Small machine shops and inspection rooms check housings, plates and brackets one at a time, with height gauges and much arithmetic. They need a benchtop coordinate measuring machine of the moving-bridge kind. The operator leads its touch probe over the work by hand, and a separate computer reads the positions. Dealers deliver it and set it up. Their customers have no specialist on site, so wear and adjustment must be rare.

It stands on a bench at 20 ± 2 °C, with workshop air at 4.8 to 8.3 bar and a mains socket nearby. It must take probe heads with a 14 mm shank, fixtures with M10 screws, and a nine-pin serial cable. Each axis must lock separately.

The maker has turning, milling, grinding, lapping, sheet-metal and assembly departments. It buys castings, forgings, extrusions, plastics, electronics and stone from outside firms.

| Need | Target or limit |
|---|---|
| Volume | 300 a year |
| Works cost | €9,000 at most |
| Measuring range | 356 x 406 x 305 mm |
| Workpiece | 68 kg (670 N), over any fixing point |
| Probe load | 0.5 kg at most |
| Opening for work, apart from the probe and its lead | at least 450 wide, 350 high |
| Reading step | 0.002 mm or finer |
| Length error, ISO 10360-2 | 0.012 mm at most |
| Steady hand force | 10 N at most |
| Holding force of each lock | at least 100 N |
| Bridge run into its end stop | guides undisturbed at 0.1 m/s |
| Probe drop when a supply fails | 15 mm at most |
| Air use | 30 L/min at most |
| Width x depth x height on the bench | 850 x 900 x 1,500 mm |
| Mass | 170 kg at most |

**Design reasoning**

## What the hand has to move

The operator pushes at the probe, and everything above it must follow. I estimate 23 kg for the bridge, 12 kg for the carriage and 3.4 kg for the ram with its probe, so 38.4 kg moves along Y. The steady push may be only 10 N, which makes friction the first question.

Ball rails are the obvious guides. Four sealed blocks on Y at about 3 N of drag each take 12 N before any cable is bent, and they wear. Air pads have no contact and use the air that is already there. They need flat ways and clean air, so two filters and a regulator set to 3.9 bar stand at the rear.

There are 25 pads with 27 orifices of 0.12 mm. A choked orifice of that size passes at most 0.65 L/min at 3.9 bar, so the pads can't take more than 18 L/min. The grooves are only scribed, 0.07 mm deep, because a large air pocket in the film makes a pad hammer.

## Ways that are light and affordable

Granite ways would be stable. But a solid granite beam of 64 x 164 x 716 mm weighs 22 kg against 8.5 kg for a hollow aluminium one, and the hand would have to accelerate the difference. The cost aim points the same way. Main rail, beam and ram are therefore 6063-T6 extrusions, ground, hard anodised and lapped on their ways.

The carriage and ram weigh 151 N. In the middle of the 519 mm between the legs they bend the beam by FL³/48EI = 0.5 micrometres, with I = 12.4 million mm⁴.

The table stays granite, 457 x 610 x 76 mm, bought lapped and drilled. It has eleven M10 inserts in its top.

## Keeping the bridge on its pads

A bridge that meets its stop at 0.1 m/s pushes the 7 N/mm buffer with v√(km) = 52 N. The centre of gravity is about 0.6 m higher, so this pitches the bridge with 31 N m. The top pads stand 162 mm apart. Even if the whole 377 N of weight stood on them, it would resist only 31 N m, and part of it stands on the right leg. Weight alone won't do.

The main rail therefore has a 45 degree way under a lip on its outer side. Two sprung pads press on it with 295 N each, and each pulls the left leg down and sideways with 295/√2 = 209 N. Down, that adds 2 x 209 N x 81 mm = 34 N m. Sideways, it seats the leg on two rigid pads on the inner face.

The right leg only has to fix roll. It reaches round a flat roll rail with one rigid pad above and one sprung pad below. A second full guide there would fight the first whenever the base changed temperature.

## Carriage and ram

The carriage is a box round the beam with nine pads, five rigid and four sprung. The ram hangs 120 mm ahead of the beam's centre, so the upper rear pad gets a heavier spring stack, 295 N against 210 N.

The ram is an eight-sided tube, 84 mm across and 610 mm long, between two tiers of pads about 250 mm apart. Its ways are 5 mm thick to stay flat under the pads. A round ram could turn. Here a twin pad on two balls 24 mm apart holds it against twist, and a sprung twin pad opposite preloads it with 236 N.

## Carrying the ram's weight

A counterweight would add another 3.4 kg to every sideways move. A constant-force spring can't be reset when a probe 0.5 kg heavier goes on, and leaves 5 N in the hand. An air cylinder inside the ram can be reset with a knob. Its 16 mm bore has 201 mm², so 33 N needs 1.7 bar and the heaviest probe 1.9 bar, within the regulator's 2 bar. A graphite piston hangs in a glass tube on a wire, and the wire is anchored to an arm above the ram.

## Brakes without brake parts

The sprung pads can lock the axes. A toggle valve vents those of one axis, and their springs press them on the way. At a friction of 0.2 this gives:

- Y: 0.2 x (2 x 295 + 118) = 142 N
- X: 0.2 x (295 + 3 x 210) = 185 N
- Z: 0.2 x 5 x 118 = 118 N

A pilot valve watches the pressure at the ram's cap and vents the sprung Z pads below 1.05 bar, so the ram locks when the air fails.

## A heavy part at the table's corner

Three supports never rock, but the corner inserts lie outside their triangle. With 670 N over a rear corner insert, the load acts 157 mm outside the tipping line: 105 N m. The granite's 608 N resists with 41 N m, so it would tip. A fourth support would twist the plate. Instead, a die spring pulls the plate down between the front supports with 616 N. It adds 83 N m, 124 N m in all.

The base stands on three feet, with two anti-tip bolts near its right corners.

## Reading positions

Three glass scales with 20 micrometre lines are read at 1 micrometre a count. They are sunk in the extrusions, and slotted covers protect those on the rail and beam. Glued hard all along, they would stretch with the aluminium, and a steel part across the 620 mm diagonal would read 11.5 x 0.62 x 2 = 14 micrometres wrong at 22 °C. Each must therefore be glued hard only at its middle and lie on soft silicone elsewhere; the model still glues it straight to its recess. Glass that grows freely, by about 8 micrometres per metre and kelvin against steel's 11.5, leaves 3.5 x 0.62 x 2 = 4 micrometres. One board counts the axes, latches them when the probe touches, and sends them over the serial link. A 9 V plug-in adapter is enough, since nothing is driven.

## Making 300 a year

Base, legs, carriage and ram housing are sand castings in A356. Patterns suit this volume, where die-casting tools would not pay and milling from solid would waste most of the block. The castings need 1 degree of draft and 3 mm of stock on machined faces. Flat covers are laser cut, the tower covers folded, and the two wings vacuum formed, which needs only a cheap mould. Pads, adjusters and the post and arm of the counterbalance come from bar. Orifices, disc springs, scales, readers, valves, probe and head are bought.

## Lines that follow three axes

One air tube and four signal cables lie in a slack loop on a tray under the granite, then enter the left leg. A track behind the beam takes lines to the right leg and to the carriage's loop. The probe lead hangs in its own loop and runs down inside the ram.

## Assembly and service

The left leg slides onto the main rail from its end, and the pair is bolted to the base. Carriage and right leg go on the beam at the bench, and the beam drops over the left leg's dowels. The ram is set in its housing before the housing joins the carriage. Granite, probe and the carriage's covers come last, then the error map. The outer Y adjusters are reached from the left. The table screws are set and locked from below with the granite on.

## Check against the brief

- **Range:** met, 356 x 406 x 305 mm between stops.
- **Workpiece:** met for the table, 124 against 105 N m at the worst insert. I estimate at least 40 N left on every foot; to be tested.
- **Probe load:** 1.9 of 2 bar, but on an estimated 3.4 kg. The ram must be weighed before release; above about 3.6 kg it needs a regulator with a wider range.
- **Opening:** met, 505 mm wide at the left leg's foot and 390 mm high under the probe clamp's lever with the ram raised.
- **Reading step:** met, 0.001 mm.
- **Length error:** to be tested after mapping. The 742 mm rail grows about 12 micrometres per kelvin more than granite, so a drifting room is the main risk. On their silicone the scales should read a steel part across the diagonal about 4 micrometres wrong at 22 °C; their real growth has to be measured. An aluminium part of that length would read 15 x 0.62 x 2 = 19 micrometres wrong, so a contact thermometer must come in the box; the parts list doesn't have it yet. The operator holds it on the part and on the beam, and enters both temperatures and the part's metal in the computer, which corrects the reading for the growth of part and scales. Correcting the part's alone would leave the scales' 8 x 0.62 x 2 = 10 micrometres.
- **Hand force:** to be tested; the lines, the piston and the wire's guide still drag.
- **Locks:** 118 N or more by calculation; the friction is to be tested.
- **End stop:** 31 N m against 34 N m from the springs alone; to be tested. Above about 0.27 m/s the buffer bottoms.
- **Probe drop:** estimated at 3 mm, or 12 mm with the heaviest probe; to be tested. A broken wire isn't sensed, and the ram could then fall on a hand: a valve held shut by the wire's pull must vent the sprung Z pads when it breaks, and the drop before they grip has to be tested. The model below has neither this valve nor the shorter loop of lines that the width needs, and both hold up its release.
- **Air:** estimated at 21 L/min; to be tested.
- **Size:** depth and height met, 811 and 1,341 mm with the gauge and screw heads. Width missed at the right stop: the rigid parts take 741 mm, but the carriage's loop of lines swings out and makes it about 870 mm. The loop must leave the track farther left and be shorter, to come in by clearly more than 20 mm; its reach, its drag and its clearance under the carriage's cover then have to be tested.
- **Mass:** met, 150 kg.
- **Volume:** the processes are chosen for 300 a year.
- **Cost:** not costed. Hand guidance, extruded ways, sand castings and vacuum-formed wings serve it, but castings, bought parts and hours must be added up against the €9,000 before release.
- **Connections:** met for the 14 mm shank, M10 screws and nine-pin cable by the clamp, the inserts and the D-sub socket. The pads' 3.9 bar lies below the lowest supply, 4.8 bar; the regulator's inlet rating has to be confirmed for 8.3 bar.
- **Wear and adjustment:** not shown; the piston, the wire and the pads that brake on the ways need a life test.

Two more points stay open. The granite must be lifted to reach the inner Y pads and their reader. At 62 kg that needs a hoist and lifting eyes in the four inner M10 inserts, whose glue has to be proof-loaded. Before the lift, the die spring's bolt must be undone and the bridge pushed to its rear stop, clear of the chain. The dealers have yet to be asked whether they will do this. And the stylus can touch the bare table at the ram's lower stop, where its tip comes down exactly to the granite: the table must sit lower, or the stylus be shorter, by more than the buffer gives.

design.py (build123d, millimetres) builds the pieces and their assembly, and ends with product, the parts list, where each made piece names the folder of its shop programs. Its other words: bodies: what moves as one, the first standing still; joins: how the copies of a body hold; joints: a tree, each at 0 in the pose drawn; holds_by: the pair that keeps a setting, or hand, or load; stops: copies that meet at the end of a range; cables: drawn only; order: each copy with the way it comes from, and how far; show: about six seconds of the product at work; carries: the load of its use; yearly: how many are made in a year; spec: the ratings, loads, sizes and flows of such a product; drives: what moves each axis; tools: tool points with their payload. Part 1 of 4:

FILE: design.py
"""Hand-guided bridge coordinate measuring machine on air bearings, 356 x 406 x 305 mm."""

import functools
import math
from collections import defaultdict
from dataclasses import dataclass

from build123d import *


X, Y, Z = Vector(1, 0, 0), Vector(0, 1, 0), Vector(0, 0, 1)
SIDES = (-1, 1)
ROOT2 = math.sqrt(2)

# ---------------------------------------------------------------- sizes

X_RANGE, Y_RANGE, Z_RANGE = (-29, 327), (-76, 330), (-195, 110)

DRAFT, STOCK, CAST_R = 1, 3, 5
SHEET, BEND_R, PLATE = 1.5, 2, 2

# Air bearings: heights above the way that they float on
# Ways and pad faces are ground flat, hard anodised, and lapped to 0.002 under a pad
FILM = 0.006
PAD_D, RAM_PAD_D, TOP_PAD_D, PAD_T, PAD_RIM, PAD_BACK = 50, 38, 60, 14, 9, 0.6
TWIN, TWIN_R, TWIN_CHAMFER, TWIN_VENT, TWIN_LAND, TWIN_LOOP, TWIN_BALL = (60, 40), 4, 3, (2, 0.5), 10.5, (49, 9), 12
# The grooves are only scribed, at 90 degrees: with the orifice's recess they hold 5 to 12 % of the film's volume, so the pads don't hammer
PORT_Z, GROOVE_T, GROOVE_RING = 5, 0.07, 0.7
# An orifice stands as near the middle as the ball's seat and the inlet's drill allow, so that its pad floats level
ORIFICE_X = {"Air pad": 3, "Ram pad": 3, "Top pad": 5, "Twin pad": 5}
ORIFICE_D, ORIFICE_SEAT, ORIFICE_Z, INLET_SHORT = 0.12, 2, (0.05, 2.05), 0.5
BALL_D, BALL_Z, SOCKET_D, LEAD_IN = 6, 9, 8, 0.3
CONE_APEX = BALL_D / ROOT2
GAP, SEAT, STUD_SEAT = 16, 26, 29

# Adjusters: heights above the centre of their ball. An O-ring 6 x 1 on the nose keeps the pad on, and a second one keeps a plunger in
NOSE_D, NOSE_END, RING, RING_ROOT, RING_W, RING_Z = 7.6, 5.5, (6, 1), 6.4, 1.3, (2.3, 8.8)
ADJUSTER_D, ADJUSTER_PITCH, ADJUSTER_TIP, ADJUSTER_END, KEY_AF, KEY_PLAY, KEY_DEPTH = 12, 1, 1.5, 25, 5, 0.05, 6
SPRUNG_TIP, SPRING_BORE, SPRING_FLOOR = 7, 8.1, 13.8
PLUNGER_D, PLUNGER_HEAD, PLUNGER_STEM, PLUNGER_END = 8.04, 12, 4, 16.5
STUD_AF, STUD_HEX, STUD_END = 14, 11, 33
# Disc springs DIN 2093, 8 x 4.2: layers in series, a layer's thickness, and the working length; free, the stacks are 2.75, 2.4 and 3 long
STACKS = {"Light disc springs": (5, 0.3, 1.8), "Disc springs": (4, 0.4, 1.8), "Heavy disc springs": (3, 0.8, 2.7)}
TEE_BODY, BARB_L = 3, 8
BUFFER_D, BUFFER_L, Y_BUFFER = 12, 10, (20, 25)

# Extruded ways, the main rail and the beam
WAY_W, WAY_H, WAY_WALL, WAY_FLOOR, WAY_WEBS, WAY_R, WAY_EDGE, CAP_T = 64, 164, 8, 14, (58, 106), 3, 1, 4
RAIL_X, RAIL_Y, RAIL_Z, RAIL_L = -314, 65, 80, 742
RAIL_LIP, SLANT_W, SLANT_RELIEF, CAP_SCREW_Y = 10, 56, (3, 1.5), 14  # the rail's outer side has a way at 45 degrees under a lip
BEAM_X, BEAM_Y, BEAM_Z, BEAM_L = -14, -8, 677, 716
RAIL_BOLTS = (-340, -170, 0, 170, 340)
BEAM_BOLTS_LEFT, BEAM_BOLTS_RIGHT, BEAM_BOLT_Y, ACCESS_D = (-350, -300), (304, 324), 14, 15
BEAM_DOWELS_LEFT, BEAM_DOWELS_RIGHT = (-362, -266), (280, 336)
DOWEL, SMALL_DOWEL = (6, 20), (4, 16)

# Scales and readers
SCALE_L, Z_SCALE_L, SCALE_W, SCALE_T, SCALE_DEPTH = 450, 340, 10, 2.5, 2.8
Y_SCALE_Z, X_SCALE_Z, SCALE_COVER, SCALE_SCREWS = 34, 82, (480, 34, 1), (230, 12.5)
READER, READER_SCREW, READER_PLATE, READER_PLATE_SCREW = (36, 16, 23.5), 12, (60, 24), 25

# Base; its heights count from its underside
BASE_Z, BASE_H, BASE_X, BASE_Y = 40, 120, (-347, 219), (-311, 440)
FLOOR, BASE_WALL, RIB, RIB_H = 10, 14, 12, 75
RIBS_X, RIBS_Y = (-228, -106, 0, 106), (-234, -80, 75, 234)
LEDGE_H, LEDGE_BOSS = RAIL_Z - BASE_Z, 24
RELIEF_X, RELIEF_Z, RELIEF_WALL = -230, 80, 8  # the rear wall is relieved for the left leg, so that its buffer has its whole stroke
FEET, FOOT_BOSS, FOOT_BOSS_H = ((-182, -275), (-182, 404), (164, 15)), 42, 30
FOOT_D, FOOT_H, FOOT_THREAD, FOOT_PITCH, FOOT_AF, FOOT_PILOT = 70, 32, 16, 1.5, 22, 12
ANTI_TIP, ANTI_TIP_BOSS_H = ((134, -287), (134, 416)), 22
SUPPORTS, SUPPORT_BOSS, SUPPORT_H, SUPPORT_THREAD = ((-140, -234), (140, -234), (0, 234)), 36, 108, 18
# A die spring, 38 long when free, pulls the table down between its front seats with 615 N: 670 N may stand over any insert
HOLD_DOWN, HOLD_SPRING, HOLD_BOLT_L, WASHER = (RIBS_X[2], RIBS_Y[0]), (20, 10.5, 27), 140, (20, 10.5, 2)
DECK_X, DECK_Y, DECK_T, DECK_SHELF = (-226, 216), (312, 438), 3, (-128, 4, 486)
DECK_POSTS, DECK_WALL_SCREWS, DECK_SCREW_Y = ((-140, 324), (160, 324)), (-205, 30, 190), 431
TRAY_X, TRAY_Y, TRAY_SCREWS_Y = (-232, -66), (-205, 300), (-160, 285)
Y_LOOP_X, Y_CLIP_Y = -203, 130
AIR_UNITS_X, AIR_UNIT_Y, AIR_UNIT, AIR_PORT_Z = (-22, -62, -102), 464, 40, 15
AIR_HOLE_X, BUSH_D, BUSH_L = -165, 10, 15
BOARD, BOARD_AT, BOARD_T, BOARD_HOLE, BOARD_DROP = (120, 80), (10, 375), 1.6, (55, 35), 20
BOARD_PLUGS_X, BOARD_PLUGS_Y = (-36, -14, 8, 28), (-14, 14)
JACK_AT, SERIAL_AT, SERIAL_SCREW = (135, 361), (135, 389), 12.5
SERIAL_CUT_OUT, SERIAL_EAR = (22.2, 13), 3.2  # IEC 60807, D-sub shell size 1, mounted from the front

# Roll rail
ROLL_X, ROLL_Y, ROLL_Z, ROLL_T, ROLL_BOLT_X = (174, 274), (-140, 375), 82, 30, 195
ROLL_BOLTS = (*RIBS_Y[1:], 355)

# Granite table
TABLE, TABLE_Z = (457, 610, 76), 163
TABLE_TOP = TABLE_Z + TABLE[2]
INSERT_OUTER, INSERT_INNER, INSERT_D, INSERT_L, INSERT_SUNK = (170, 212), (108, 95), 16, 24, 0.5
INSERTS = [(0, 0), *[(i * INSERT_OUTER[0], j * INSERT_OUTER[1]) for j in SIDES for i in (-1, 0, 1)],
           *[(i * INSERT_INNER[0], j * INSERT_INNER[1]) for j in SIDES for i in SIDES]]
VEE_D, VEE_H, VEE_PROUD, VEE_DEPTH, DOME_R = 24, 12, 2, 7, 8
SPHERE_D, SPHERE_Z, SPHERE_NECK, SPHERE_BASE, SPHERE_REACH, SPHERE_TURN = 20, 325, 14, (32, 28), 40, 232
SPHERE_POST = (18, 8)

# Left leg; its heights count from the top of the main rail
RAIL_TOP = RAIL_Z + WAY_H
LEG_H = BEAM_Z - RAIL_TOP
FOOT_HALF, FOOT_Y, FOOT_TOP, CHEEK_LEFT, CHEEK_RIGHT = 76, (-148, 78), 42, -110, -102
COLUMN_HALF, COLUMN_Y, NOSE_Z, NOSE_R, HEEL_Z = 62, (-41.5, 57.5), 95, 30, 62
PANEL_Y, BACK_Y, LEG_WALL, LEG_DECK, FRAME_T, THROAT_HALF = -38.5, 54.5, 8, 18, 10, 41
KEEL_X, KEEL_Z, KEEL_T, KEEL_Y, KEEL_BUFFER = 72, -158, 16, (-127, 69), (56, -144)
KEEL_ROOT_L, KEEL_ROOT_Z, THROAT_TOP = 37, (-118, -78), 30
Y_PADS, Y_INNER_Z, PAD_BOSS, PAD_WELL, SLANT_WELL, SLANT_PLUG, STUD_BOSS = (-116, 46), -28, 40, 28, 80, 48, (30, 34)
Y_READER = (RAIL_Y - sum(Y_RANGE) / 2, Y_SCALE_Z - WAY_H)
FOOT_PLATE_SCREWS = ((-59, 18), (59, 18), (-59, -101), (59, -92))
PANEL, PANEL_Z, PANEL_R, PANEL_SCREWS = (112, 100), 379, 12, (44, 37)
SWITCH_PITCH, SWITCH_Z, SWITCH_D, SWITCH_THROW = 25.4, 365, 10, 15
LEG_COVER_HALF, LEG_COVER_Z, LEG_WINDOW_HALF, LEG_COVER_SCREWS = 52, (200, 414), 36, (45, (210, 305, 404))
GROMMET_D, GROMMETS_X, GROMMET_Z, PROBE_GROMMET = 12, (22, 0, -22), 391, (-22, 345)
LEG_MANIFOLD_Z, Y_BUNDLE = 232, (46, -15)

# Right leg; its sizes count from its middle plane, halfway up the roll rail and in the line of its pads
RIGHT_AT = Vector(247, 8, ROLL_Z + ROLL_T / 2)
RIGHT_H, RIGHT_X, RIGHT_FRONT, RIGHT_BACK = BEAM_Z - RIGHT_AT.Z, (20, 103.5), -48, BACK_Y - RIGHT_AT.Y
RIGHT_KNEE, RIGHT_TOE = 61, 71
JAW_X, JAW_TOP, JAW_THROAT = -17, 60, 33
ROLL_PAD_Y = -34  # nearly abreast of the centre of gravity, so that both top pads of the left leg stay loaded
RIGHT_RIBS, RIGHT_SCREW_X, RIGHT_TUBE_X = (75, 235, 395), 72, 50

# Cable track behind the beam
TRACK_X, TRACK_Z, TRACK_HALF, TRACK_W, TRACK_H = 8, 638, 248, 45, (34, 26)
TRACK_SCREWS, TRACK_SCREW_Z, BRACKET_SCREWS, BRACKET_Z = (168, 234), 15, (282, 312), 30
TRACK_CLIP = (140, 29.5)
X_LOOP_X, X_LOOP_RISE, X_LOOP_SAG = (285, 315), 10, 11  # the X loop lifts off behind the right leg, with slack for the carriage's whole travel

# Carriage, about the beam's centre line; under its covers
CARRIAGE_X, CARRIAGE_Z = -141, BEAM_Z + WAY_H / 2
CARRIAGE_HALF, BELLY_HALF, BELLY_Z = 137.5, 72, -76
BOX_Y, BOX_Z = WAY_W / 2 + SEAT, WAY_H / 2 + SEAT
X_TOP_PAD, X_SIDE_PAD, X_PAD_Z = 85, 110, 55
SIDE_WINDOW, TOP_WINDOW = (70, -68, -26), (44, 30)
HOUSING_BOLTS, HOUSING_DOWEL_Z = (76, (-5, 85)), 40
HOOD_POSTS, HOOD_POST_L, WING_POST_Z, WING_POST_L, X_CLIP_X = (115, (-15, 55)), 40, 55, 18, 124

# Ram housing, about the ram's axis at the beam's centre line; under its covers
RAM_Y, HOUSING_Z, Z_TIERS, TWIN_Z = -128, (-91, 216), (-59, 191), -48
HOUSING_FLAT, HOUSING_DIAGONAL, HOUSING_BORE, BAND_FLAT, BAND_TOP = 60, 66.5, (52, 55), 64, -30
HOUSING_BACK = BEAM_Y - BOX_Y - RAM_Y
FLANGE_HALF, FLANGE_T, FLANGE_Z, PAD_HALF = 88, 10, (-17, 97), 20
Z_READER_Z, TUBE_WINDOW_Z = 143, 164
POST, POST_Z, POST_BOLTS, ARM_T, ARM_FRONT = (25, 15), 177, (187, 206), 15, -20
POST_DOWELS, ARM_REBATE = ((-8, 182), (8, 211)), 2
ARM_SCREW_X, ARM_BUFFER_Y, CAP_SCREWS_Y, ANCHOR_WELL = 6.5, 18, (-13, 52), 8
TOWER_MANIFOLD_Z, PILOT_Z, Z_CLIP_Z, REAR_POSTS, REAR_POST_L = 320, 285, 365, (235, 520), 35

# Covers, about the same point
TOWER_HALF, TOWER_FLAT, TOWER_Z, TOWER_CHIN, TOWER_LIP = 75, 36, (-106, 573), 9, 14
TOWER_SCREW, TOWER_SCREWS_Z, TOWER_POST_L, TOWER_CAP_T = 13, (-82, 145), 12, 6
WING_HALF, WING_Z_IN, WING_Z_OUT, WING_Y, WING_T, WING_R = 158, (-106, 132), (-95, 120), (28, 81), 2.5, 5
HOOD_Z, HOOD_PLUG_D, WING_PLUG_Z = (-74, 122.5), 19, -50
HOOD_GROMMET = (-40, -45)
REGULATOR_Y, REGULATOR_Z, KNOB_D, KNOB_L = 92, 267, 30, 34

# Ram and probe; heights count from the ram's lower end
RAM_Z, RAM_FLAT, RAM_DIAGONAL, RAM_FOOT_T = 562, 42, 39, 8
RAM_L, RAM_BORE, RAM_SCREW_R, RAM_LOBE_D, RAM_CAP_T, RAM_EAR = 610, (36.5, 34), 35, 10, 15, (12, 62)
CYLINDER_D, CYLINDER_BORE, CYLINDER_L, CYLINDER_SUNK, PISTON_Z, PISTON_L = 20, 16, 345, 6, 400, 16
WIRE_D, JEWEL_D, JEWEL_L, GALLERY_Z, LEAD_SLOT = 1, 6, 4, 9.5, (-12, 5)
CLAMP_D, CLAMP_L, CLAMP_PILOT, SHANK_D, SLIT, LONG_SLIT, SLIT_Z = 39, 32, 17, 14, 1.5, 3, -8
LEVER_AT, LEVER_SEAT, LEVER_L, LEVER_TURN = (13, -17), -10, 46, 30
CLAMP_SCREW_R, CLAMP_SCREW_TURNS, DETENT_Z, SOCKET_AT = 14.5, (50, 130), -23, (-19.5, 19.5)
HINGE_T, HINGE_SLOT = 3, 9
HEAD_D, HEAD_L, PROBE_L, STYLUS_L = 44, 58, 17, 21

# Manifolds and lines
MANIFOLD, GALLERY_Y, PORT_PITCH, FIRST_PORT, LEG_PORTS, TOWER_PORTS = (14, 20), -13, 11, 13, 6, 3
TUBE_D, SUPPLY_D, CABLE_D, CLIP_BIG, CLIP_SMALL, CLIP_WALL = 3, 6, 3.5, 16, 9, 1.2

# Sizes that follow from these
POST_Y = RAM_FLAT + SEAT
ARM_Z = RAM_Z - CARRIAGE_Z + RAM_FOOT_T + RAM_L + RAM_CAP_T + Z_RANGE[1] + BUFFER_L
TOWER_BACK = POST_Y + POST[1] + REAR_POST_L + SHEET
HOOD_BACK = BOX_Y + HOOD_POST_L + SHEET
HOOD_FRONT = WING_Y[1] + RAM_Y - BEAM_Y + 0.5
BUFFER_Y = -(HOUSING_FLAT + HOUSING_BORE[0]) / 2

# Where the links stand
BASE = Pos(0, 0, BASE_Z)
RAIL = Pos(RAIL_X, RAIL_Y, RAIL_Z) * Rot(0, 0, -90)
ROLL = Pos(ROLL_X[0], 0, ROLL_Z)
DECK = Pos(0, 0, BASE_Z + BASE_H)
LEFT = Pos(RAIL_X, 0, RAIL_TOP)
RIGHT = Pos(RIGHT_AT)
BEAM = Pos(BEAM_X, BEAM_Y, BEAM_Z)
TRACK = Pos(TRACK_X, BACK_Y + PLATE, TRACK_Z)
CARRIAGE = Pos(CARRIAGE_X, BEAM_Y, CARRIAGE_Z)
TOWER = Pos(CARRIAGE_X, RAM_Y, CARRIAGE_Z)
RAM = Pos(CARRIAGE_X, RAM_Y, RAM_Z)
RAM_CAP = RAM * Pos(0, 0, RAM_FOOT_T + RAM_L)

# ---------------------------------------------------------------- features

COARSE = {3: 0.5, 4: 0.7, 5: 0.8, 6: 1, 8: 1.25, 10: 1.5, 12: 1.75}
CLEAR = {3: 3.4, 4: 4.5, 5: 5.5, 6: 6.6, 8: 9, 10: 11}
SINK_M4 = 9.2  # for ISO 10642 heads
DRILL_POINT = 0.3  # of the diameter, for a drill of 118 degrees


@dataclass
class Hole:
    """A drilled hole, from its mouth along a direction; a well is a counterbore or spot face that ends at the mouth."""
    at: Vector
    along: Vector
    d: float
    depth: float
    tap: float = 0
    pitch: float = 0
    tap_depth: float = 0
    sink: float = 0
    ream: bool = False
    well: tuple = ()


@dataclass
class Recess:
    """What a cutter clears from the side up: a box whose upright corners have a radius."""
    up: Vector
    x: tuple
    y: tuple
    z: tuple
    radius: float = 0


def drilled(d, depth, along, points, **more):
    return [Hole(Vector(p), along, d, depth, **more) for p in points]


def tapped(size, depth, along, points, pitch=None, through=False, **more):
    pitch = pitch or COARSE[size]
    thread = depth + 2 * pitch if through else depth
    drill = round(round((size - pitch) * 10 + 0.01) / 10, 1)
    return [Hole(Vector(p), along, drill, round(thread + 3 * pitch, 1), size, pitch, thread, **more) for p in points]


def dowel_seats(dowel, along, points):
    """A dowel is pressed into these by half its length."""
    return drilled(dowel[0] - 0.03, dowel[1] / 2 + 3, along, points, ream=True, sink=dowel[0] + 1)


def dowel_holes(dowel, depth, along, points):
    return drilled(dowel[0] + 0.02, depth, along, points, ream=True, sink=dowel[0] + 1)


def outline(on, points, radius=0):
    """A polygon on a plane; a third number at a corner is its own radius."""
    radii = [p[2] if len(p) > 2 else radius for p in points]
    with BuildSketch(on) as sketch:
        Polygon(*[p[:2] for p in points], align=None)
        for r in set(radii) - {0}:
            fillet([sketch.vertices().sort_by_distance((*p[:2], 0))[0] for p, own in zip(points, radii) if own == r], r)
    return sketch.sketch


def corners(u, v):
    return [(u[0], v[0]), (u[1], v[0]), (u[1], v[1]), (u[0], v[1])]


def about(half, middle=0):
    return middle - half, middle + half


def octagon(flat, diagonal):
    half = diagonal * ROOT2 - flat
    return [(half, -flat), (flat, -half), (flat, half), (half, flat), (-half, flat), (-flat, half), (-flat, -half), (-half, -flat)]


def hexagon(on, across):
    return outline(on, [(across / math.sqrt(3) * math.cos(k * math.pi / 3), across / math.sqrt(3) * math.sin(k * math.pi / 3)) for k in range(6)])


def disc(on, d):
    with BuildSketch(on) as sketch:
        Circle(d / 2)
    return sketch.sketch


def level(z):
    return Plane.XY.offset(z)


def upright(y):
    return Plane.XZ.offset(-y)


def block(x, y, z, mode=Mode.ADD, radius=0):
    extrude(outline(level(z[0]), corners(x, y), radius), z[1] - z[0], dir=Z, mode=mode)


def rod(at, along, d, length, mode=Mode.ADD, taper=0):
    if taper:
        turn([(0, 0), (d / 2, 0), (d / 2 - length * math.tan(math.radians(taper)), length), (0, length)], mode, Plane(at, z_dir=along))
    else:
        extrude(disc(Plane(at, z_dir=along), d), length, mode=mode)


def turn(profile, mode=Mode.ADD, on=Plane.XY):
    """Revolves (radius, height) points about the normal of a plane."""
    revolve(outline(Plane(on.origin, x_dir=on.x_dir, z_dir=-on.y_dir), profile), Axis(on.origin, on.z_dir), mode=mode)


def bore(holes, point=0):
    tools = []
    for h in holes:
        r, wide = h.d / 2, (h.tap or h.d) / 2
        rim = [(0, -h.well[1]), (h.well[0] / 2, -h.well[1]), (h.well[0] / 2, 0)] if h.well else [(0, -1), (max(h.sink / 2, wide), -1)]
        mouth = [(h.sink / 2, 0), (wide, h.sink / 2 - wide)] if h.sink else [(wide, 0)] * bool(h.well)
        thread = [(wide, h.tap_depth), (r, h.tap_depth)] if h.tap else []
        with BuildPart() as tool:
            turn([*rim, *mouth, *thread, (r, h.depth), (0, h.depth + point * h.d)], on=Plane(h.at, z_dir=h.along))
        tools.append(tool.part)
    add(tools, mode=Mode.SUBTRACT)


def cut(recesses):
    for r in recesses:
        on, u, v, w = (Plane.YZ, r.y, r.z, r.x) if r.up.X else (Plane.ZX, r.z, r.x, r.y) if r.up.Y else (Plane.XY, r.x, r.y, r.z)
        extrude(outline(on.offset(w[0]), corners(u, v), r.radius), w[1] - w[0], dir=on.z_dir, mode=Mode.SUBTRACT)


def drafted(on, points, depth, radius=CAST_R, edge=0, both=True, angle=DRAFT):
    """A cast shape that narrows from the parting plane, with its far edges rounded."""
    halves = []
    for way in (on.z_dir * math.copysign(1, depth * side) for side in ((1, -1) if both else (1,))):
        with BuildPart() as half:
            extrude(outline(on, points, radius), abs(depth), dir=way)
            if angle:
                draft(half.faces().sort_by(Axis(on.origin, way))[1:-1], Plane(on.origin, z_dir=way), angle)
            if edge:
                fillet(half.faces().sort_by(Axis(on.origin, way))[-1].edges(), edge)
        halves.append(half.part)
    with BuildPart() as shape:
        add(halves)
    return shape.part


def strip(on, points):
    """The section of a bent sheet, from the corners of its outer face; every bend turns left."""
    spots = [Vector(*p) for p in points]
    normals = [Z.cross(b - a).normalized() for a, b in zip(spots, spots[1:])]
    inner = [p + (a + b) * (SHEET / (1 + a.dot(b))) for p, a, b in zip(spots, [normals[0], *normals], [*normals, normals[-1]])]
    bent = [0, *[1] * (len(spots) - 2), 0]
    return outline(on, [(p.X, p.Y, (BEND_R + SHEET) * k) for p, k in zip(spots, bent)] + [(p.X, p.Y, BEND_R * k) for p, k in zip(inner, bent)][::-1])


@dataclass
class Blank:
    """A flat plate: its outline, round holes (x, y, d), and windows as further outlines."""
    thickness: float
    edge: list
    holes: list
    windows: tuple = ()


def rounded(points, radius):
    return [(*p, radius) for p in points]


def plate(blank):
    extrude(outline(Plane.XY, blank.edge), blank.thickness, dir=Z)
    for x, y, d in blank.holes:
        rod((x, y, 0), Z, d, blank.thickness, Mode.SUBTRACT)
    for window in blank.windows:
        extrude(outline(Plane.XY, window), blank.thickness, dir=Z, mode=Mode.SUBTRACT)


# ---------------------------------------------------------------- air bearings


PAD_LENGTHS = {"Air pad": PAD_D, "Ram pad": RAM_PAD_D, "Top pad": TOP_PAD_D, "Twin pad": TWIN[0]}


@dataclass
class Bearing:
    """One air pad: its middle on the way, the way's normal, the side its barb is on, and what stands behind it."""
    at: Vector
    out: Vector
    port: Vector
    kind: str = "rigid"
    last: Vector = None  # the last pad of a chain has an elbow, which points this way
    pad: str = "Air pad"
    springs: str = "Disc springs"

    def place(self, height):
        return Plane(self.at + self.out * height, x_dir=self.port, z_dir=self.out).location

    def adjusters(self, height):
        """Places on the axis of each ball: a twin pad stands on two."""
        return [self.place(height) * Pos(0, y, 0) for y in (about(TWIN_BALL) if self.pad == "Twin pad" else (0,))]

    def barb(self, way):
        return self.at + self.out * (FILM + PORT_Z) + self.port * (PAD_LENGTHS[self.pad] / 2 + TEE_BODY) + way * BARB_L


def seats(bearings, wall, **more):
    """The tapped holes behind the pads."""
    holes = []
    for b in bearings:
        if b.kind == "stud":
            holes += tapped(ADJUSTER_D, 15, b.out, [b.at + b.out * STUD_SEAT], ADJUSTER_PITCH, **more)
        else:
            holes += tapped(ADJUSTER_D, wall, -b.out, [place.position for place in b.adjusters(SEAT)], ADJUSTER_PITCH, through=True, **more)
    return holes


# Y has five rigid pads: two on top, two on the inner side and one on the roll rail. Each of the two sprung pads under the lip
# pulls the leg down and sideways with 209 N, so that the bridge stays seated up to 42 N m of pitch and 31 N m of yaw
SLANT, SLOPE = Vector(-1, 0, -1) / ROOT2, Vector(1, 0, -1) / ROOT2
Y_SIDE_PADS = [(y + port.Y * (TOP_PAD_D - PAD_D) / 2, port) for y, port in zip(Y_PADS, (Y, -Y))]
Y_TOP = [Bearing(Vector(0, y, 0), Z, port, "stud", last, "Top pad") for y, port, last in zip(Y_PADS, (Y, -Y), (X, None))]
Y_INNER = [Bearing(Vector(WAY_W / 2, y, Y_INNER_Z), X, port) for y, port in Y_SIDE_PADS]
Y_OUTER = [Bearing(Vector(-WAY_W / 2, y, -RAIL_LIP) + SLOPE * (SLANT_W / 2), SLANT, port, "sprung", springs="Heavy disc springs") for y, port in Y_SIDE_PADS]
ROLL_PADS = [Bearing(Vector(0, ROLL_PAD_Y, ROLL_T / 2), Z, Y, "stud", X), Bearing(Vector(0, ROLL_PAD_Y, -ROLL_T / 2), -Z, Y, "sprung", X, springs="Light disc springs")]

# The heavy stack of the upper rear pad also carries the ram's overhang: the carriage stays seated up to 65 N at the lowered ram
X_TOP = [Bearing(Vector(-X_TOP_PAD, 0, WAY_H / 2), Z, X), Bearing(Vector(X_TOP_PAD, 0, WAY_H / 2), Z, -X)]
X_FRONT, X_REAR = ([Bearing(Vector(x, side * WAY_W / 2, z), Y * side, port, kind, Z if side < 0 < x else None, springs="Heavy disc springs" if z > 0 else "Disc springs")
                    for x, z, port in ((-X_SIDE_PAD, -X_PAD_Z, X), (0, X_PAD_Z, -Z), (X_SIDE_PAD, -X_PAD_Z, -X))]
                   for side, kind in ((-1, "rigid"), (1, "sprung")))
X_BOTTOM = [Bearing(Z * (-WAY_H / 2), -Z, -X, "sprung", Y)]


def diagonal(i, j):
    return Vector(i, j, 0) / ROOT2


def ram_pads(j, kind):
    """The front or rear pads in the order of the air: upper right, upper left, lower left, lower right."""
    upper = [(i, Z_TIERS[1], -Z, None, "Ram pad") for i in (1, -1)]
    lower = [(i, TWIN_Z if i == -j else Z_TIERS[0], Z, diagonal(-1, j) if i > 0 else None, "Twin pad" if i == -j else "Ram pad") for i in SIDES]
    return [Bearing(diagonal(i, j) * RAM_DIAGONAL + Z * z, diagonal(i, j), port, kind, last, pad, "Light disc springs") for i, z, port, last, pad in upper + lower]


# Z has five rigid balls, all in front. The two side by side under the lower right twin pad hold the ram against twist,
# up to 2.5 N m: the twin pad opposite preloads them with 236 N
Z_FRONT, Z_REAR = ram_pads(-1, "rigid"), ram_pads(1, "sprung")


def pad_profile(d):
    return [(0, 0), (d / 2 - 0.5, 0), (d / 2, 0.5), (d / 2, PAD_RIM), (d * PAD_BACK / 2, PAD_T), (0, PAD_T)]


def orifices(pad):
    return [(ORIFICE_X[pad], y, 0) for y in (about(TWIN_LAND) if pad == "Twin pad" else (0,))]


def pad_holes(pad):
    """The inlet, then the seats of the orifices."""
    half = PAD_LENGTHS[pad] / 2
    return [Hole(Vector(half, 0, PORT_Z), -X, 2.5, half - ORIFICE_X[pad] - INLET_SHORT, 3, COARSE[3], 5), *drilled(ORIFICE_SEAT, PORT_Z - 0.8, Z, orifices(pad))]


def cone(apex, way):
    """The 90 degree seat of a ball, open toward way."""
    turn([(0, apex), (5, apex + 5 * way), (0, apex + 5 * way)], Mode.SUBTRACT)


def ball_socket(y=0):
    r, apex = SOCKET_D / 2, BALL_Z - CONE_APEX
    turn([(0, apex), (r, apex + r), (r, PAD_T - LEAD_IN), (r + LEAD_IN, PAD_T), (0, PAD_T)], Mode.SUBTRACT, Plane((0, y, 0)))


def scribe(path):
    across = Plane(path @ 0, x_dir=Z.cross(path % 0), z_dir=path % 0)
    sweep(outline(across, [(-2 * GROOVE_T, -GROOVE_T), (2 * GROOVE_T, -GROOVE_T), (0, GROOVE_T)]), path, mode=Mode.SUBTRACT)


def round_pad(name):
    d = PAD_LENGTHS[name]
    ring = d * GROOVE_RING / 2
    turn(pad_profile(d))
    ball_socket()
    scribe(Edge.make_circle(ring, Plane.XY.rotated((0, 0, 90))))
    scribe(Edge.make_line((-ring, 0), (ring, 0)))
    bore(pad_holes(name), DRILL_POINT)


def make_air_pad():
    with BuildPart() as pad:
        round_pad("Air pad")
    return pad.part


def make_ram_pad():
    with BuildPart() as pad:
        round_pad("Ram pad")
    return pad.part


def make_top_pad():
    with BuildPart() as pad:
        round_pad("Top pad")
    return pad.part


TWIN_EDGE = rounded(corners(about(TWIN[0] / 2), about(TWIN[1] / 2)), TWIN_R)
TWIN_FEED = ORIFICE_X["Twin pad"]
TWIN_GALLERY = Hole(Vector(TWIN_FEED, -TWIN[1] / 2, PORT_Z), Y, 3.3, TWIN[1] / 2 + TWIN_LAND + 1.5, 4, COARSE[4], 7)


def make_twin_pad():
    """Two lands with a vent between them, each with its own orifice, groove and ball; a set screw plugs the cross gallery.
    The air is led past the ball before it enters the loop, so that both ends of a land lift alike."""
    with BuildPart() as pad:
        extrude(outline(Plane.XY, TWIN_EDGE), PAD_T, dir=Z)
        chamfer(pad.edges().group_by(Axis.Z)[-1], TWIN_CHAMFER)
        block(about(TWIN[0]), about(TWIN_VENT[0] / 2), (0, TWIN_VENT[1]), Mode.SUBTRACT)
        for side in SIDES:
            ball_socket(side * TWIN_BALL)
            with BuildSketch(Plane((0, side * TWIN_LAND, 0)), mode=Mode.PRIVATE) as loop:
                SlotOverall(*TWIN_LOOP)
            scribe(loop.sketch.wire())
            scribe(Edge.make_line(*[(-TWIN_FEED, y) for y in about(TWIN_LOOP[1] / 2, side * TWIN_LAND)]))
            scribe(Edge.make_line(*[(x, side * TWIN_LAND) for x in about(TWIN_FEED)]))
        bore([*pad_holes("Twin pad"), TWIN_GALLERY], DRILL_POINT)
    return pad.part


NOSE = [(0, ADJUSTER_TIP), (NOSE_D / 2 - LEAD_IN, ADJUSTER_TIP), (NOSE_D / 2, ADJUSTER_TIP + LEAD_IN), (NOSE_D / 2, NOSE_END)]


def ball_end(rings=1):
    """The seat of the ball and the grooves of the O-rings."""
    cone(CONE_APEX, -1)
    for z in RING_Z[:rings]:
        turn(corners((RING_ROOT / 2, ADJUSTER_D / 2), (z, z + RING_W)), Mode.SUBTRACT)


def adjuster_profile(start):
    r = ADJUSTER_D / 2
    return [(r - 0.7, start), (r, start + 0.7), (r, ADJUSTER_END - 0.7), (r - 0.7, ADJUSTER_END), (0, ADJUSTER_END)]


def make_adjuster():
    """M12 x 1, about the centre of its ball."""
    with BuildPart() as adjuster:
        turn([*NOSE, *adjuster_profile(NOSE_END)])
        ball_end()
        rod((0, 0, ADJUSTER_END), -Z, KEY_AF, KEY_DEPTH + 2, Mode.SUBTRACT)
        extrude(hexagon(level(ADJUSTER_END), KEY_AF + KEY_PLAY), KEY_DEPTH, dir=-Z, mode=Mode.SUBTRACT)
    return adjuster.part


def make_sprung_adjuster():
    with BuildPart() as adjuster:
        turn([(0, SPRUNG_TIP), *adjuster_profile(SPRUNG_TIP)])
        bore(drilled(SPRING_BORE, SPRING_FLOOR - SPRUNG_TIP, Z, [(0, 0, SPRUNG_TIP)], sink=SPRING_BORE + 2 * LEAD_IN))
        rod((0, 0, 0), Z, KEY_AF, ADJUSTER_END, Mode.SUBTRACT)
        extrude(hexagon(level(ADJUSTER_END), KEY_AF + KEY_PLAY), KEY_DEPTH, dir=-Z, mode=Mode.SUBTRACT)
    return adjuster.part


PLUNGER_PROFILE = [*NOSE, (PLUNGER_D / 2, NOSE_END + 0.6), (PLUNGER_D / 2, PLUNGER_HEAD), (PLUNGER_STEM / 2, PLUNGER_HEAD),
                   (PLUNGER_STEM / 2, PLUNGER_END - 0.4), (PLUNGER_STEM / 2 - 0.4, PLUNGER_END), (0, PLUNGER_END)]


def make_plunger():
    with BuildPart() as plunger:
        turn(PLUNGER_PROFILE)
        ball_end(2)
    return plunger.part


def shank(d, pitch, start, end):
    """A threaded shank with its relief, from a shoulder at start."""
    way, root = math.copysign(1, end - start), d / 2 - 0.75 * pitch
    return [(root, start), (root, start + 2 * pitch * way), (d / 2, start + 2 * pitch * way), (d / 2, end - 0.7 * pitch * way), (d / 2 - 0.7 * pitch, end), (0, end)]


def make_ball_stud():
    with BuildPart() as stud:
        extrude(hexagon(level(NOSE_END), STUD_AF), STUD_HEX - NOSE_END, dir=Z)
        turn([*NOSE, (0, NOSE_END)])
        turn([(0, STUD_HEX), *shank(ADJUSTER_D, ADJUSTER_PITCH, STUD_HEX, STUD_END)])
        ball_end()
    return stud.part


# ---------------------------------------------------------------- base

SHOULDER_X = RAIL_X + WAY_W / 2
RAIL_SEAT = Recess(Z, (BASE_X[0] - 14, SHOULDER_X), (BASE_Y[0] - 14, BASE_Y[1] + 14), (LEDGE_H, BASE_H))
ROLL_SEAT = Recess(Z, (ROLL_X[0] - 4, BASE_X[1] + 14), (ROLL_Y[0] - 8, ROLL_Y[1] + 8), (ROLL_Z - BASE_Z, BASE_H), 11)
LEG_RELIEF = Recess(Z, (SHOULDER_X - 14, RELIEF_X), about(12, BASE_Y[1] - RELIEF_WALL - 12), (RELIEF_Z, BASE_H), 11)
BASE_UNDERSIDE = Recess(-Z, BASE_X, BASE_Y, (-STOCK, 0))
RAIL_BOLT_HOLES = drilled(CLEAR[8], LEDGE_H - 7, Z, [(RAIL_X, RAIL_Y + y, 12) for y in RAIL_BOLTS], well=(15, 12))
FOOT_HOLES = tapped(FOOT_THREAD, FOOT_BOSS_H, -Z, [(*p, FOOT_BOSS_H) for p in FEET], FOOT_PITCH, through=True, well=(34, STOCK + 1))
ANTI_TIP_HOLES = tapped(12, ANTI_TIP_BOSS_H, Z, [(*p, 0) for p in ANTI_TIP], through=True)
SUPPORT_HOLES = tapped(FOOT_THREAD, SUPPORT_THREAD, -Z, [(*p, SUPPORT_H) for p in SUPPORTS], FOOT_PITCH, through=True, well=(SUPPORT_BOSS + 2, STOCK + 1))
SUPPORT_BORES = drilled(FOOT_THREAD + 1, SUPPORT_H - SUPPORT_THREAD, Z, [(*p, 0) for p in SUPPORTS])
HOLD_DOWN_HOLE = drilled(CLEAR[10], RIB_H - HOLD_SPRING[2] + 1, Z, [(*HOLD_DOWN, HOLD_SPRING[2])], well=(HOLD_SPRING[0] + 1, HOLD_SPRING[2]))
ROLL_BOLT_HOLES = tapped(8, 18, -Z, [(ROLL_BOLT_X, y, ROLL_Z - BASE_Z) for y in ROLL_BOLTS])
DECK_HOLES = tapped(4, 10, -Z, [(*p, BASE_H) for p in (*DECK_POSTS, *[(x, DECK_SCREW_Y) for x in DECK_WALL_SCREWS])])
TRAY_HOLES = tapped(4, 10, -Z, [(x, y, RIB_H) for x in RIBS_X[:2] for y in TRAY_SCREWS_Y])
Y_CLIP_HOLE = tapped(4, 10, -Z, [(RIBS_X[1], Y_CLIP_Y, RIB_H)])
BUSH_SEAT = -(BASE_H + STOCK - AIR_PORT_Z) * math.tan(math.radians(DRAFT))
AIR_HOLE = drilled(BUSH_D, BASE_WALL + 6, -Y, [(AIR_HOLE_X, BASE_Y[1], BASE_H - AIR_PORT_Z)])


def spans(first, ribs, last, thickness=RIB):
    return list(zip([first, *[r + thickness / 2 for r in ribs]], [*[r - thickness / 2 for r in ribs], last]))


def hollow(x, y, floor, edge=4):
    """A pocket of the base that opens upward."""
    lean = (BASE_H + 1 - floor) * math.tan(math.radians(DRAFT))
    rim = corners((x[0] - lean, x[1] + lean), (y[0] - lean, y[1] + lean))
    return drafted(level(BASE_H + 1), rim, floor - BASE_H - 1, 9, edge, both=False)


def boss(at, d, height):
    with BuildPart() as cone_of_metal:
        rod(at, Z, d, height, taper=DRAFT)
    return cone_of_metal.part


@functools.cache
def base_casting():
    """An open tray with ribs, drawn upward from its underside."""
    inner_x, inner_y = (SHOULDER_X, BASE_X[1] - BASE_WALL), (BASE_Y[0] + BASE_WALL + 2, BASE_Y[1] - BASE_WALL - 3)
    bolts, ledge, margin = [RAIL_Y + y for y in RAIL_BOLTS], LEDGE_H + STOCK, STOCK + 1
    cells = [hollow(x, y, FLOOR) for x in spans(inner_x[0], RIBS_X, inner_x[1]) for y in spans(inner_y[0], RIBS_Y, inner_y[1])]
    cells += [hollow((BASE_X[0] + RIB, SHOULDER_X - RIB), y, FLOOR) for y in spans(0, bolts, 0, LEDGE_BOSS)[1:-1]]
    above_ribs = hollow((RAIL_X, inner_x[1] + 1.5), (inner_y[0] - 1.5, inner_y[1] + 1.5), RIB_H, 0)
    troughs = [hollow((RAIL_X, RIBS_X[0] - RIB / 2 + 1), (RIBS_Y[0] + RIB / 2 - 1, inner_y[1] + 1), ledge, 0),
               hollow((RAIL_X, SHOULDER_X + 5), (inner_y[0] - 1, RIBS_Y[0] - RIB / 2 + 1), ledge, 0)]
    seat_stock = [hollow((RAIL_SEAT.x[0], SHOULDER_X - margin), RAIL_SEAT.y, ledge, 0),
                  hollow((ROLL_SEAT.x[0] + margin, ROLL_SEAT.x[1]), (ROLL_SEAT.y[0] + margin, ROLL_SEAT.y[1] - margin), ROLL_SEAT.z[0] + STOCK, 0)]
    bosses = [(FEET, FOOT_BOSS, FOOT_BOSS_H + STOCK), (ANTI_TIP, 30, ANTI_TIP_BOSS_H), (SUPPORTS, SUPPORT_BOSS, SUPPORT_H + STOCK),
              ([HOLD_DOWN], SUPPORT_BOSS, HOLD_SPRING[2] + RIB), (DECK_POSTS, 22, BASE_H)]
    lugs = [*[(about(FOOT_BOSS / 2 - 3, x), sorted((y, y + math.copysign(28, y))), FOOT_BOSS_H) for x, y in FEET[:2]],
            *[((ROLL_BOLT_X - 14, BASE_X[1] - 4), about(13, y), ROLL_SEAT.z[0] + STOCK) for y in ROLL_BOLTS]]
    with BuildPart() as base:
        add(drafted(level(-STOCK), corners(BASE_X, BASE_Y), BASE_H + STOCK, edge=2, both=False))
        for room in (above_ribs, *troughs, *seat_stock):
            add(room, mode=Mode.SUBTRACT)
        add(cells, mode=Mode.SUBTRACT)
        add([boss((*p, FLOOR - 1), d, height - FLOOR + 1) for places, d, height in bosses for p in places])
        add([drafted(level(FLOOR - 1), corners(x, y), height - FLOOR + 1, both=False) for x, y, height in lugs])
    return base.part


def make_base():
    with BuildPart() as base:
        add(base_casting())
        cut([BASE_UNDERSIDE, RAIL_SEAT, ROLL_SEAT, LEG_RELIEF])
        bore(RAIL_BOLT_HOLES + FOOT_HOLES + ANTI_TIP_HOLES + SUPPORT_HOLES + SUPPORT_BORES + HOLD_DOWN_HOLE + ROLL_BOLT_HOLES
             + DECK_HOLES + TRAY_HOLES + Y_CLIP_HOLE + AIR_HOLE)
    return base.part


FOOT_HEX, FOOT_END = 6, 50
FOOT_PILOT_PROFILE = [(0, -12), (FOOT_PILOT / 2 - 1, -12), (FOOT_PILOT / 2, -11), (FOOT_PILOT / 2, 0), (0, 0)]


def make_levelling_screw():
    """M16 x 1.5, turned from the side with the table on; its load keeps the setting. The pilot stands in the isolating pad"""
    with BuildPart() as screw:
        extrude(hexagon(Plane.XY, FOOT_AF), FOOT_HEX, dir=Z)
        turn(FOOT_PILOT_PROFILE)
        turn([(0, FOOT_HEX), *shank(FOOT_THREAD, FOOT_PITCH, FOOT_HEX, FOOT_END)])
    return screw.part


DOME_Z = TABLE_Z - VEE_PROUD + VEE_DEPTH - DOME_R * ROOT2
TABLE_SCREW_NECK, TABLE_SCREW_AF, TABLE_SCREW_END = 13.6, 11, -131
TABLE_SCREW_THREADS = ((-4, -31), (-125.5, -110))  # in the boss, and for the locknut; each from its shoulder
DOME_RIM = math.sqrt(DOME_R ** 2 - (TABLE_SCREW_NECK / 2) ** 2)


def table_screw_end(end, shoulder):
    neck, r = TABLE_SCREW_NECK / 2, FOOT_THREAD / 2
    return [(neck, end), (neck, shoulder), (r, shoulder + math.copysign(r - neck, shoulder - end))]


def make_table_screw():
    """M16 x 1.5, about the centre of its ball end. It is set and locked under the base, with the table on"""
    upper, lower = (thread[0] for thread in TABLE_SCREW_THREADS)
    with BuildPart() as screw:
        Sphere(DOME_R)
        block(about(DOME_R), about(DOME_R), (-DOME_R, DOME_RIM), Mode.SUBTRACT)
        turn([(0, DOME_RIM), *table_screw_end(DOME_RIM, upper), *table_screw_end(TABLE_SCREW_END, lower)[::-1], (0, TABLE_SCREW_END)])
        for side in SIDES:
            block(about(DOME_R), sorted((side * TABLE_SCREW_AF / 2, side * DOME_R)), (TABLE_SCREW_END, lower - 0.5), Mode.SUBTRACT)
    return screw.part


VEE_PROFILE = [(0, 0), (VEE_D / 2, 0), (VEE_D / 2, VEE_H - 1), (VEE_D / 2 - 1, VEE_H), (0, VEE_H)]


def make_table_seat():
    """The three vees point to the table's middle, so that granite and base may grow apart"""
    with BuildPart() as seat:
        turn(VEE_PROFILE)
        extrude(outline(Plane.YZ, [(-VEE_DEPTH, 0), (VEE_DEPTH, 0), (0, VEE_DEPTH)]), VEE_D, both=True, mode=Mode.SUBTRACT)
    return seat.part


INSERT_THREAD, INSERT_SINK, INSERT_GROOVES, INSERT_GROOVE = 10, 11, (-9, -17), (3, 1)
INSERT_PROFILE = [(0, -INSERT_L), (INSERT_D / 2 - 0.5, -INSERT_L), (INSERT_D / 2, 0.5 - INSERT_L), (INSERT_D / 2, -0.3), (INSERT_D / 2 - 0.3, 0), (0, 0)]


def make_table_insert():
    """M10; the grooves key it in the epoxy."""
    with BuildPart() as insert:
        turn(INSERT_PROFILE)
        for z in INSERT_GROOVES:
            turn(corners((INSERT_D / 2 - INSERT_GROOVE[1], INSERT_D), (z, z + INSERT_GROOVE[0])), Mode.SUBTRACT)
        bore(drilled(INSERT_THREAD, INSERT_L, -Z, [(0, 0, 0)], sink=INSERT_SINK))
    return insert.part


SPHERE_BASE_HOLES = drilled(CLEAR[10], SPHERE_BASE[1] + 1, -Z, [(0, 0, SPHERE_BASE[1])]) + tapped(8, 15, -Z, [(SPHERE_REACH, 0, SPHERE_BASE[1])])


def make_sphere_base():
    with BuildPart() as base:
        with BuildSketch():
            with Locations((SPHERE_REACH / 2, 0)):
                SlotCenterToCenter(SPHERE_REACH, SPHERE_BASE[0])
        extrude(amount=SPHERE_BASE[1])
        bore(SPHERE_BASE_HOLES)
    return base.part


SPHERE_POST_H = SPHERE_Z - SPHERE_NECK - TABLE_TOP - SPHERE_BASE[1]
SPHERE_POST_PROFILE = [(0, SPHERE_POST_H), (SPHERE_POST[1] / 2, SPHERE_POST_H), (SPHERE_POST[1] / 2, 26), (SPHERE_POST[0] / 2, 10), (SPHERE_POST[0] / 2, 0)]
SPHERE_POST_THREAD, SPHERE_POST_HOLE = (8, COARSE[8], 0, -12), tapped(4, 8, -Z, [(0, 0, SPHERE_POST_H)])


def make_sphere_post():
    with BuildPart() as post:
        turn([*SPHERE_POST_PROFILE, *shank(*SPHERE_POST_THREAD)])
        bore(SPHERE_POST_HOLE)
    return post.part


BOARD_HOLES = [(i * BOARD_HOLE[0], j * BOARD_HOLE[1]) for i in SIDES for j in SIDES]
AIR_UNIT_SCREWS = [(x + i * 12, AIR_UNIT_Y) for x in AIR_UNITS_X for i in SIDES]
STANDOFF_HOLES = drilled(4.2, DECK_T + 1, -Z, [(BOARD_AT[0] + x, BOARD_AT[1] + y, DECK_T) for x, y in BOARD_HOLES], ream=True)
SERIAL_END = [(SERIAL_CUT_OUT[0] / 2, -SERIAL_CUT_OUT[1] / 2, 2), (SERIAL_CUT_OUT[0] / 2, -SERIAL_EAR / 2, 0.5), (SERIAL_SCREW + SERIAL_EAR / 2, -SERIAL_EAR / 2, 1.5)]
SERIAL_WINDOW = [(SERIAL_AT[0] + i * x, SERIAL_AT[1] + i * j * y, r) for i in SIDES for j in (1, -1) for x, y, r in SERIAL_END[::j]]
REAR_DECK = Blank(DECK_T, rounded([(DECK_X[0], DECK_Y[0]), (DECK_X[1], DECK_Y[0]), (DECK_X[1], DECK_Y[1]), (DECK_SHELF[1], DECK_Y[1]), (DECK_SHELF[1], DECK_SHELF[2]),
                                   (DECK_SHELF[0], DECK_SHELF[2]), (DECK_SHELF[0], DECK_Y[1]), (DECK_X[0], DECK_Y[1])], 5),
                  [*[(h.at.X, h.at.Y, CLEAR[4]) for h in DECK_HOLES], *[(*p, CLEAR[4]) for p in AIR_UNIT_SCREWS], (*JACK_AT, 8.2)], [SERIAL_WINDOW])


def make_rear_deck():
    """Carries the board, its sockets and the air units"""
    with BuildPart() as deck:
        plate(REAR_DECK)
        bore(STANDOFF_HOLES)
    return deck.part


LOOP_TRAY = Blank(SHEET, rounded(corners((TRAY_X[0] - 2, TRAY_X[1]), TRAY_Y), 5), [(h.at.X, h.at.Y, CLEAR[4]) for h in TRAY_HOLES + Y_CLIP_HOLE])


def make_loop_tray():
    """The slack loop of the Y lines lies on it"""
    with BuildPart() as tray:
        plate(LOOP_TRAY)
    return tray.part


def make_interface_board():
    with BuildPart() as board:
        plate(Blank(BOARD_T, corners(about(BOARD[0] / 2), about(BOARD[1] / 2)), [(*p, 3.2) for p in BOARD_HOLES]))
    return board.part


# ---------------------------------------------------------------- ways

WAY_CELLS = [corners(about(WAY_W / 2 - WAY_WALL), z) for z in spans(WAY_FLOOR, WAY_WEBS, WAY_H - WAY_WALL, WAY_WALL)]
X_SCALE_X = CARRIAGE_X + sum(X_RANGE) / 2 - BEAM_X


def scale_recess(x, z):
    return Recess(Y, about(SCALE_L / 2 + 6, x), (WAY_W / 2 - SCALE_DEPTH, WAY_W / 2), about(SCALE_W / 2 + 1, z), 4.5)


def scale_screws(x, z):
    return tapped(3, WAY_WALL, -Y, [(x + i * SCALE_SCREWS[0], WAY_W / 2, z + j * SCALE_SCREWS[1]) for i in (-1, 0, 1) for j in SIDES], through=True)


def cap_screws(length):
    return [h for i in SIDES for h in tapped(4, 10, X * -i, [(i * length / 2, CAP_SCREW_Y, z) for z in WAY_WEBS])]


def way_section(skin=0):
    """The chamfers come from the die, and stay when the skin is taken off."""
    half, low, high, edge = WAY_W / 2 + skin, -skin, WAY_H + skin, WAY_EDGE + 2 * skin
    right = [(half - edge, low), (half, low + edge), (half, high - edge), (half - edge, high)]
    return [*right, *[(-y, z) for y, z in right[::-1]]]


def slant_point(along, inward=0):
    """A point of the rail's section, from the edge of the lip down the slanted way and into the metal."""
    return -WAY_W / 2 + (along + inward) / ROOT2, WAY_H - RAIL_LIP - (along - inward) / ROOT2

def rail_section(skin=0):
    """The vee comes from the die too, with a relief at its root."""
    box, (wide, deep) = way_section(skin), SLANT_RELIEF
    vee = [slant_point(skin * (1 - ROOT2), -skin), slant_point(SLANT_W, -skin), slant_point(SLANT_W, deep), slant_point(SLANT_W + wide, deep),
           slant_point(SLANT_W + wide, -SLANT_W - wide - skin * ROOT2)]
    return [*box[:6], *vee, *box[6:]]


def rail_cells():
    """The upper two cells keep a wall's distance from the vee."""
    half, top, neck = WAY_W / 2 - WAY_WALL, WAY_H - WAY_WALL, (WAY_WEBS[1] - WAY_WALL / 2, WAY_WEBS[1] + 2 * WAY_WALL)
    (y, z), rising = slant_point(SLANT_W + SLANT_RELIEF[0] + WAY_WALL), sum(slant_point(0, WAY_WALL))
    return [WAY_CELLS[0], [*WAY_CELLS[1][:3], (y + neck[0] - z, neck[0]), (-half, z - y - half)],
            [(rising - neck[1], neck[1]), (half, neck[1]), (half, top), (rising - top, top)]]


def way(section, cells, length, x, z):
    extrude(outline(Plane.YZ, section), length / 2, both=True)
    for cell in cells:
        extrude(outline(Plane.YZ, cell, WAY_R), length / 2, both=True, mode=Mode.SUBTRACT)
    cut([scale_recess(x, z)])
    bore(scale_screws(x, z) + cap_screws(length))


RAIL_HOLES = tapped(8, WAY_FLOOR, Z, [(y, 0, 0) for y in RAIL_BOLTS], through=True)
BEAM_BOLTS = [(x - BEAM_X, j * BEAM_BOLT_Y) for x in BEAM_BOLTS_LEFT + BEAM_BOLTS_RIGHT for j in SIDES]
BEAM_HOLES = drilled(CLEAR[8], WAY_FLOOR + 1, Z, [(*p, 0) for p in BEAM_BOLTS])
BEAM_DOWEL_HOLES = dowel_holes(DOWEL, WAY_FLOOR + 2, Z, [(x - BEAM_X, 0, 0) for x in BEAM_DOWELS_LEFT + BEAM_DOWELS_RIGHT])
ACCESS_HOLES = drilled(ACCESS_D, WAY_H - WAY_WEBS[0] + 5, -Z, [(*p, WAY_H) for p in BEAM_BOLTS])


def make_main_rail():
    with BuildPart() as rail:
        way(rail_section(), rail_cells(), RAIL_L, 0, Y_SCALE_Z)
        bore(RAIL_HOLES)
    return rail.part


def make_beam():
    with BuildPart() as beam:
        way(way_section(), WAY_CELLS, BEAM_L, X_SCALE_X, X_SCALE_Z)
        bore(BEAM_HOLES + BEAM_DOWEL_HOLES + ACCESS_HOLES)
    return beam.part


END_CAP = Blank(CAP_T, rounded(corners(about(WAY_W / 2 - 0.5), about(WAY_H / 2 - 0.5)), 1), [])
END_CAP_HOLES = drilled(CLEAR[4], CAP_T + 1, -Z, [(CAP_SCREW_Y, z - WAY_H / 2, CAP_T) for z in WAY_WEBS], sink=SINK_M4)


def make_end_cap():
    with BuildPart() as cap:
        plate(END_CAP)
        bore(END_CAP_HOLES)
    return cap.part


ROLL_W = ROLL_X[1] - ROLL_X[0]
ROLL_HOLES = drilled(CLEAR[8], ROLL_T - 8, -Z, [(ROLL_BOLT_X - ROLL_X[0], y, ROLL_T - 9) for y in ROLL_BOLTS], well=(15, 9))


def make_roll_rail():
    """Holds the bridge against roll"""
    with BuildPart() as rail:
        block((0, ROLL_W), ROLL_Y, (0, ROLL_T))
        bore(ROLL_HOLES)
    return rail.part


SCALE_COVER_BLANK = Blank(SCALE_COVER[2], rounded(corners(about(SCALE_COVER[0] / 2), about(SCALE_COVER[1] / 2)), 3),
                          [(i * SCALE_SCREWS[0], j * SCALE_SCREWS[1], CLEAR[3]) for i in (-1, 0, 1) for j in SIDES],
                          [rounded(corners(about(SCALE_L / 2 - 5), about(3)), 2)])


def make_scale_cover():
    """The reader looks through its slit"""
    with BuildPart() as cover:
        plate(SCALE_COVER_BLANK)
    return cover.part


READER_PLATE_BLANK = Blank(PLATE, rounded(corners(about(READER_PLATE[0] / 2), about(READER_PLATE[1] / 2)), 3),
                           [(0, 0, 9), *[(i * READER_SCREW, 0, CLEAR[3]) for i in SIDES]],
                           [rounded(corners(about(1.7, i * READER_PLATE_SCREW), about(2.7)), 1.5) for i in SIDES])


def make_reader_plate():
    """Its slots let the reader be aligned"""
    with BuildPart() as carrier:
        plate(READER_PLATE_BLANK)
    return carrier.part


def reader_window(at, out, along, wall):
    half = along * (READER[0] / 2 + 1.5) + out.cross(along) * (READER[1] / 2 + 1.5)
    ends = [at + half + out * STOCK, at - half - out * (wall + 1)]
    return Recess(out, *[tuple(sorted(pair)) for pair in zip(*ends)], 4.5)


def reader_screws(at, out, along):
    return tapped(3, 6, -out, [at + along * (i * READER_PLATE_SCREW) for i in SIDES])


# ---------------------------------------------------------------- bridge

KEEL_SEAT = WAY_W / 2 + SEAT
Y_READER_AT = (Vector(KEEL_SEAT, *Y_READER), X, Y)
READER_KEEL = corners(about(36, Y_READER[0]), (Y_READER[1] - 20, CHEEK_RIGHT + 10))
LEFT_ENDS = [Recess(-Y, about(FOOT_HALF), (FOOT_Y[0] - STOCK, FOOT_Y[0]), (KEEL_Z, FOOT_TOP + 5)),
             Recess(Y, about(FOOT_HALF), (FOOT_Y[1], FOOT_Y[1] + STOCK), (KEEL_Z, FOOT_TOP + 5))]
LEFT_TOP = Recess(Z, about(COLUMN_HALF), COLUMN_Y, (LEG_H, LEG_H + STOCK))
PANEL_SEAT = Recess(-Y, about(COLUMN_HALF + 14), (COLUMN_Y[0], PANEL_Y), (PANEL_Z - PANEL[1] / 2 - 3, LEG_H + 16))
COVER_SEAT = Recess(Y, about(COLUMN_HALF + 14), (BACK_Y, COLUMN_Y[1]), (LEG_COVER_Z[0] - 3, LEG_H + 16))
READER_SEAT = Recess(X, (KEEL_SEAT, KEEL_SEAT + STOCK), about(46, Y_READER[0]), (Y_READER[1] - 32, Y_READER[1] + 15), 9)
Y_READER_WINDOW = reader_window(*Y_READER_AT, KEEL_SEAT - THROAT_HALF)
Y_INNER_HOLES = seats(Y_INNER, SEAT - GAP, well=(PAD_WELL, FOOT_HALF - KEEL_SEAT))
Y_OUTER_HOLES = seats(Y_OUTER, SEAT - GAP, well=(PAD_WELL, SLANT_WELL))
Y_STUD_HOLES = seats(Y_TOP, 0, well=(26, STOCK + 1))
FOOT_PLATE_HOLES = [tapped(4, FRAME_T + 1, along, [(x, y, z) for x, z in FOOT_PLATE_SCREWS], through=True) for y, along in zip(FOOT_Y, (Y, -Y))]
Y_BUFFER_HOLES = [h for y, along in zip(KEEL_Y, (Y, -Y)) for h in tapped(6, KEEL_T, along, [(KEEL_BUFFER[0], y, KEEL_BUFFER[1])], through=True, well=(24, STOCK + 1))]
PANEL_HOLES = tapped(4, LEG_WALL, Y, [(i * PANEL_SCREWS[0], PANEL_Y, PANEL_Z + j * PANEL_SCREWS[1]) for i in SIDES for j in SIDES], through=True)
LEG_COVER_HOLES = tapped(4, LEG_WALL, -Y, [(i * LEG_COVER_SCREWS[0], BACK_Y, z) for i in SIDES for z in LEG_COVER_SCREWS[1]], through=True)
LEFT_BRACKET_HOLES = tapped(4, 10, -Y, [(TRACK_X - u - RAIL_X, BACK_Y, TRACK_Z + BRACKET_Z - RAIL_TOP) for u in BRACKET_SCREWS])
LEFT_BEAM_HOLES = tapped(8, LEG_DECK + 2, -Z, [(x - RAIL_X, BEAM_Y + j * BEAM_BOLT_Y, LEG_H) for x in BEAM_BOLTS_LEFT for j in SIDES], through=True)
LEFT_DOWEL_HOLES = dowel_seats(DOWEL, -Z, [(x - RAIL_X, BEAM_Y, LEG_H) for x in BEAM_DOWELS_LEFT])
LEG_CLIP_X = FOOT_HALF - LEG_WALL / 2
LEG_CLIP_HOLE = tapped(4, 10, Z, [(LEG_CLIP_X, Y_BUNDLE[1] + CLIP_BIG / 2 + 7, CHEEK_RIGHT + 1.3)])
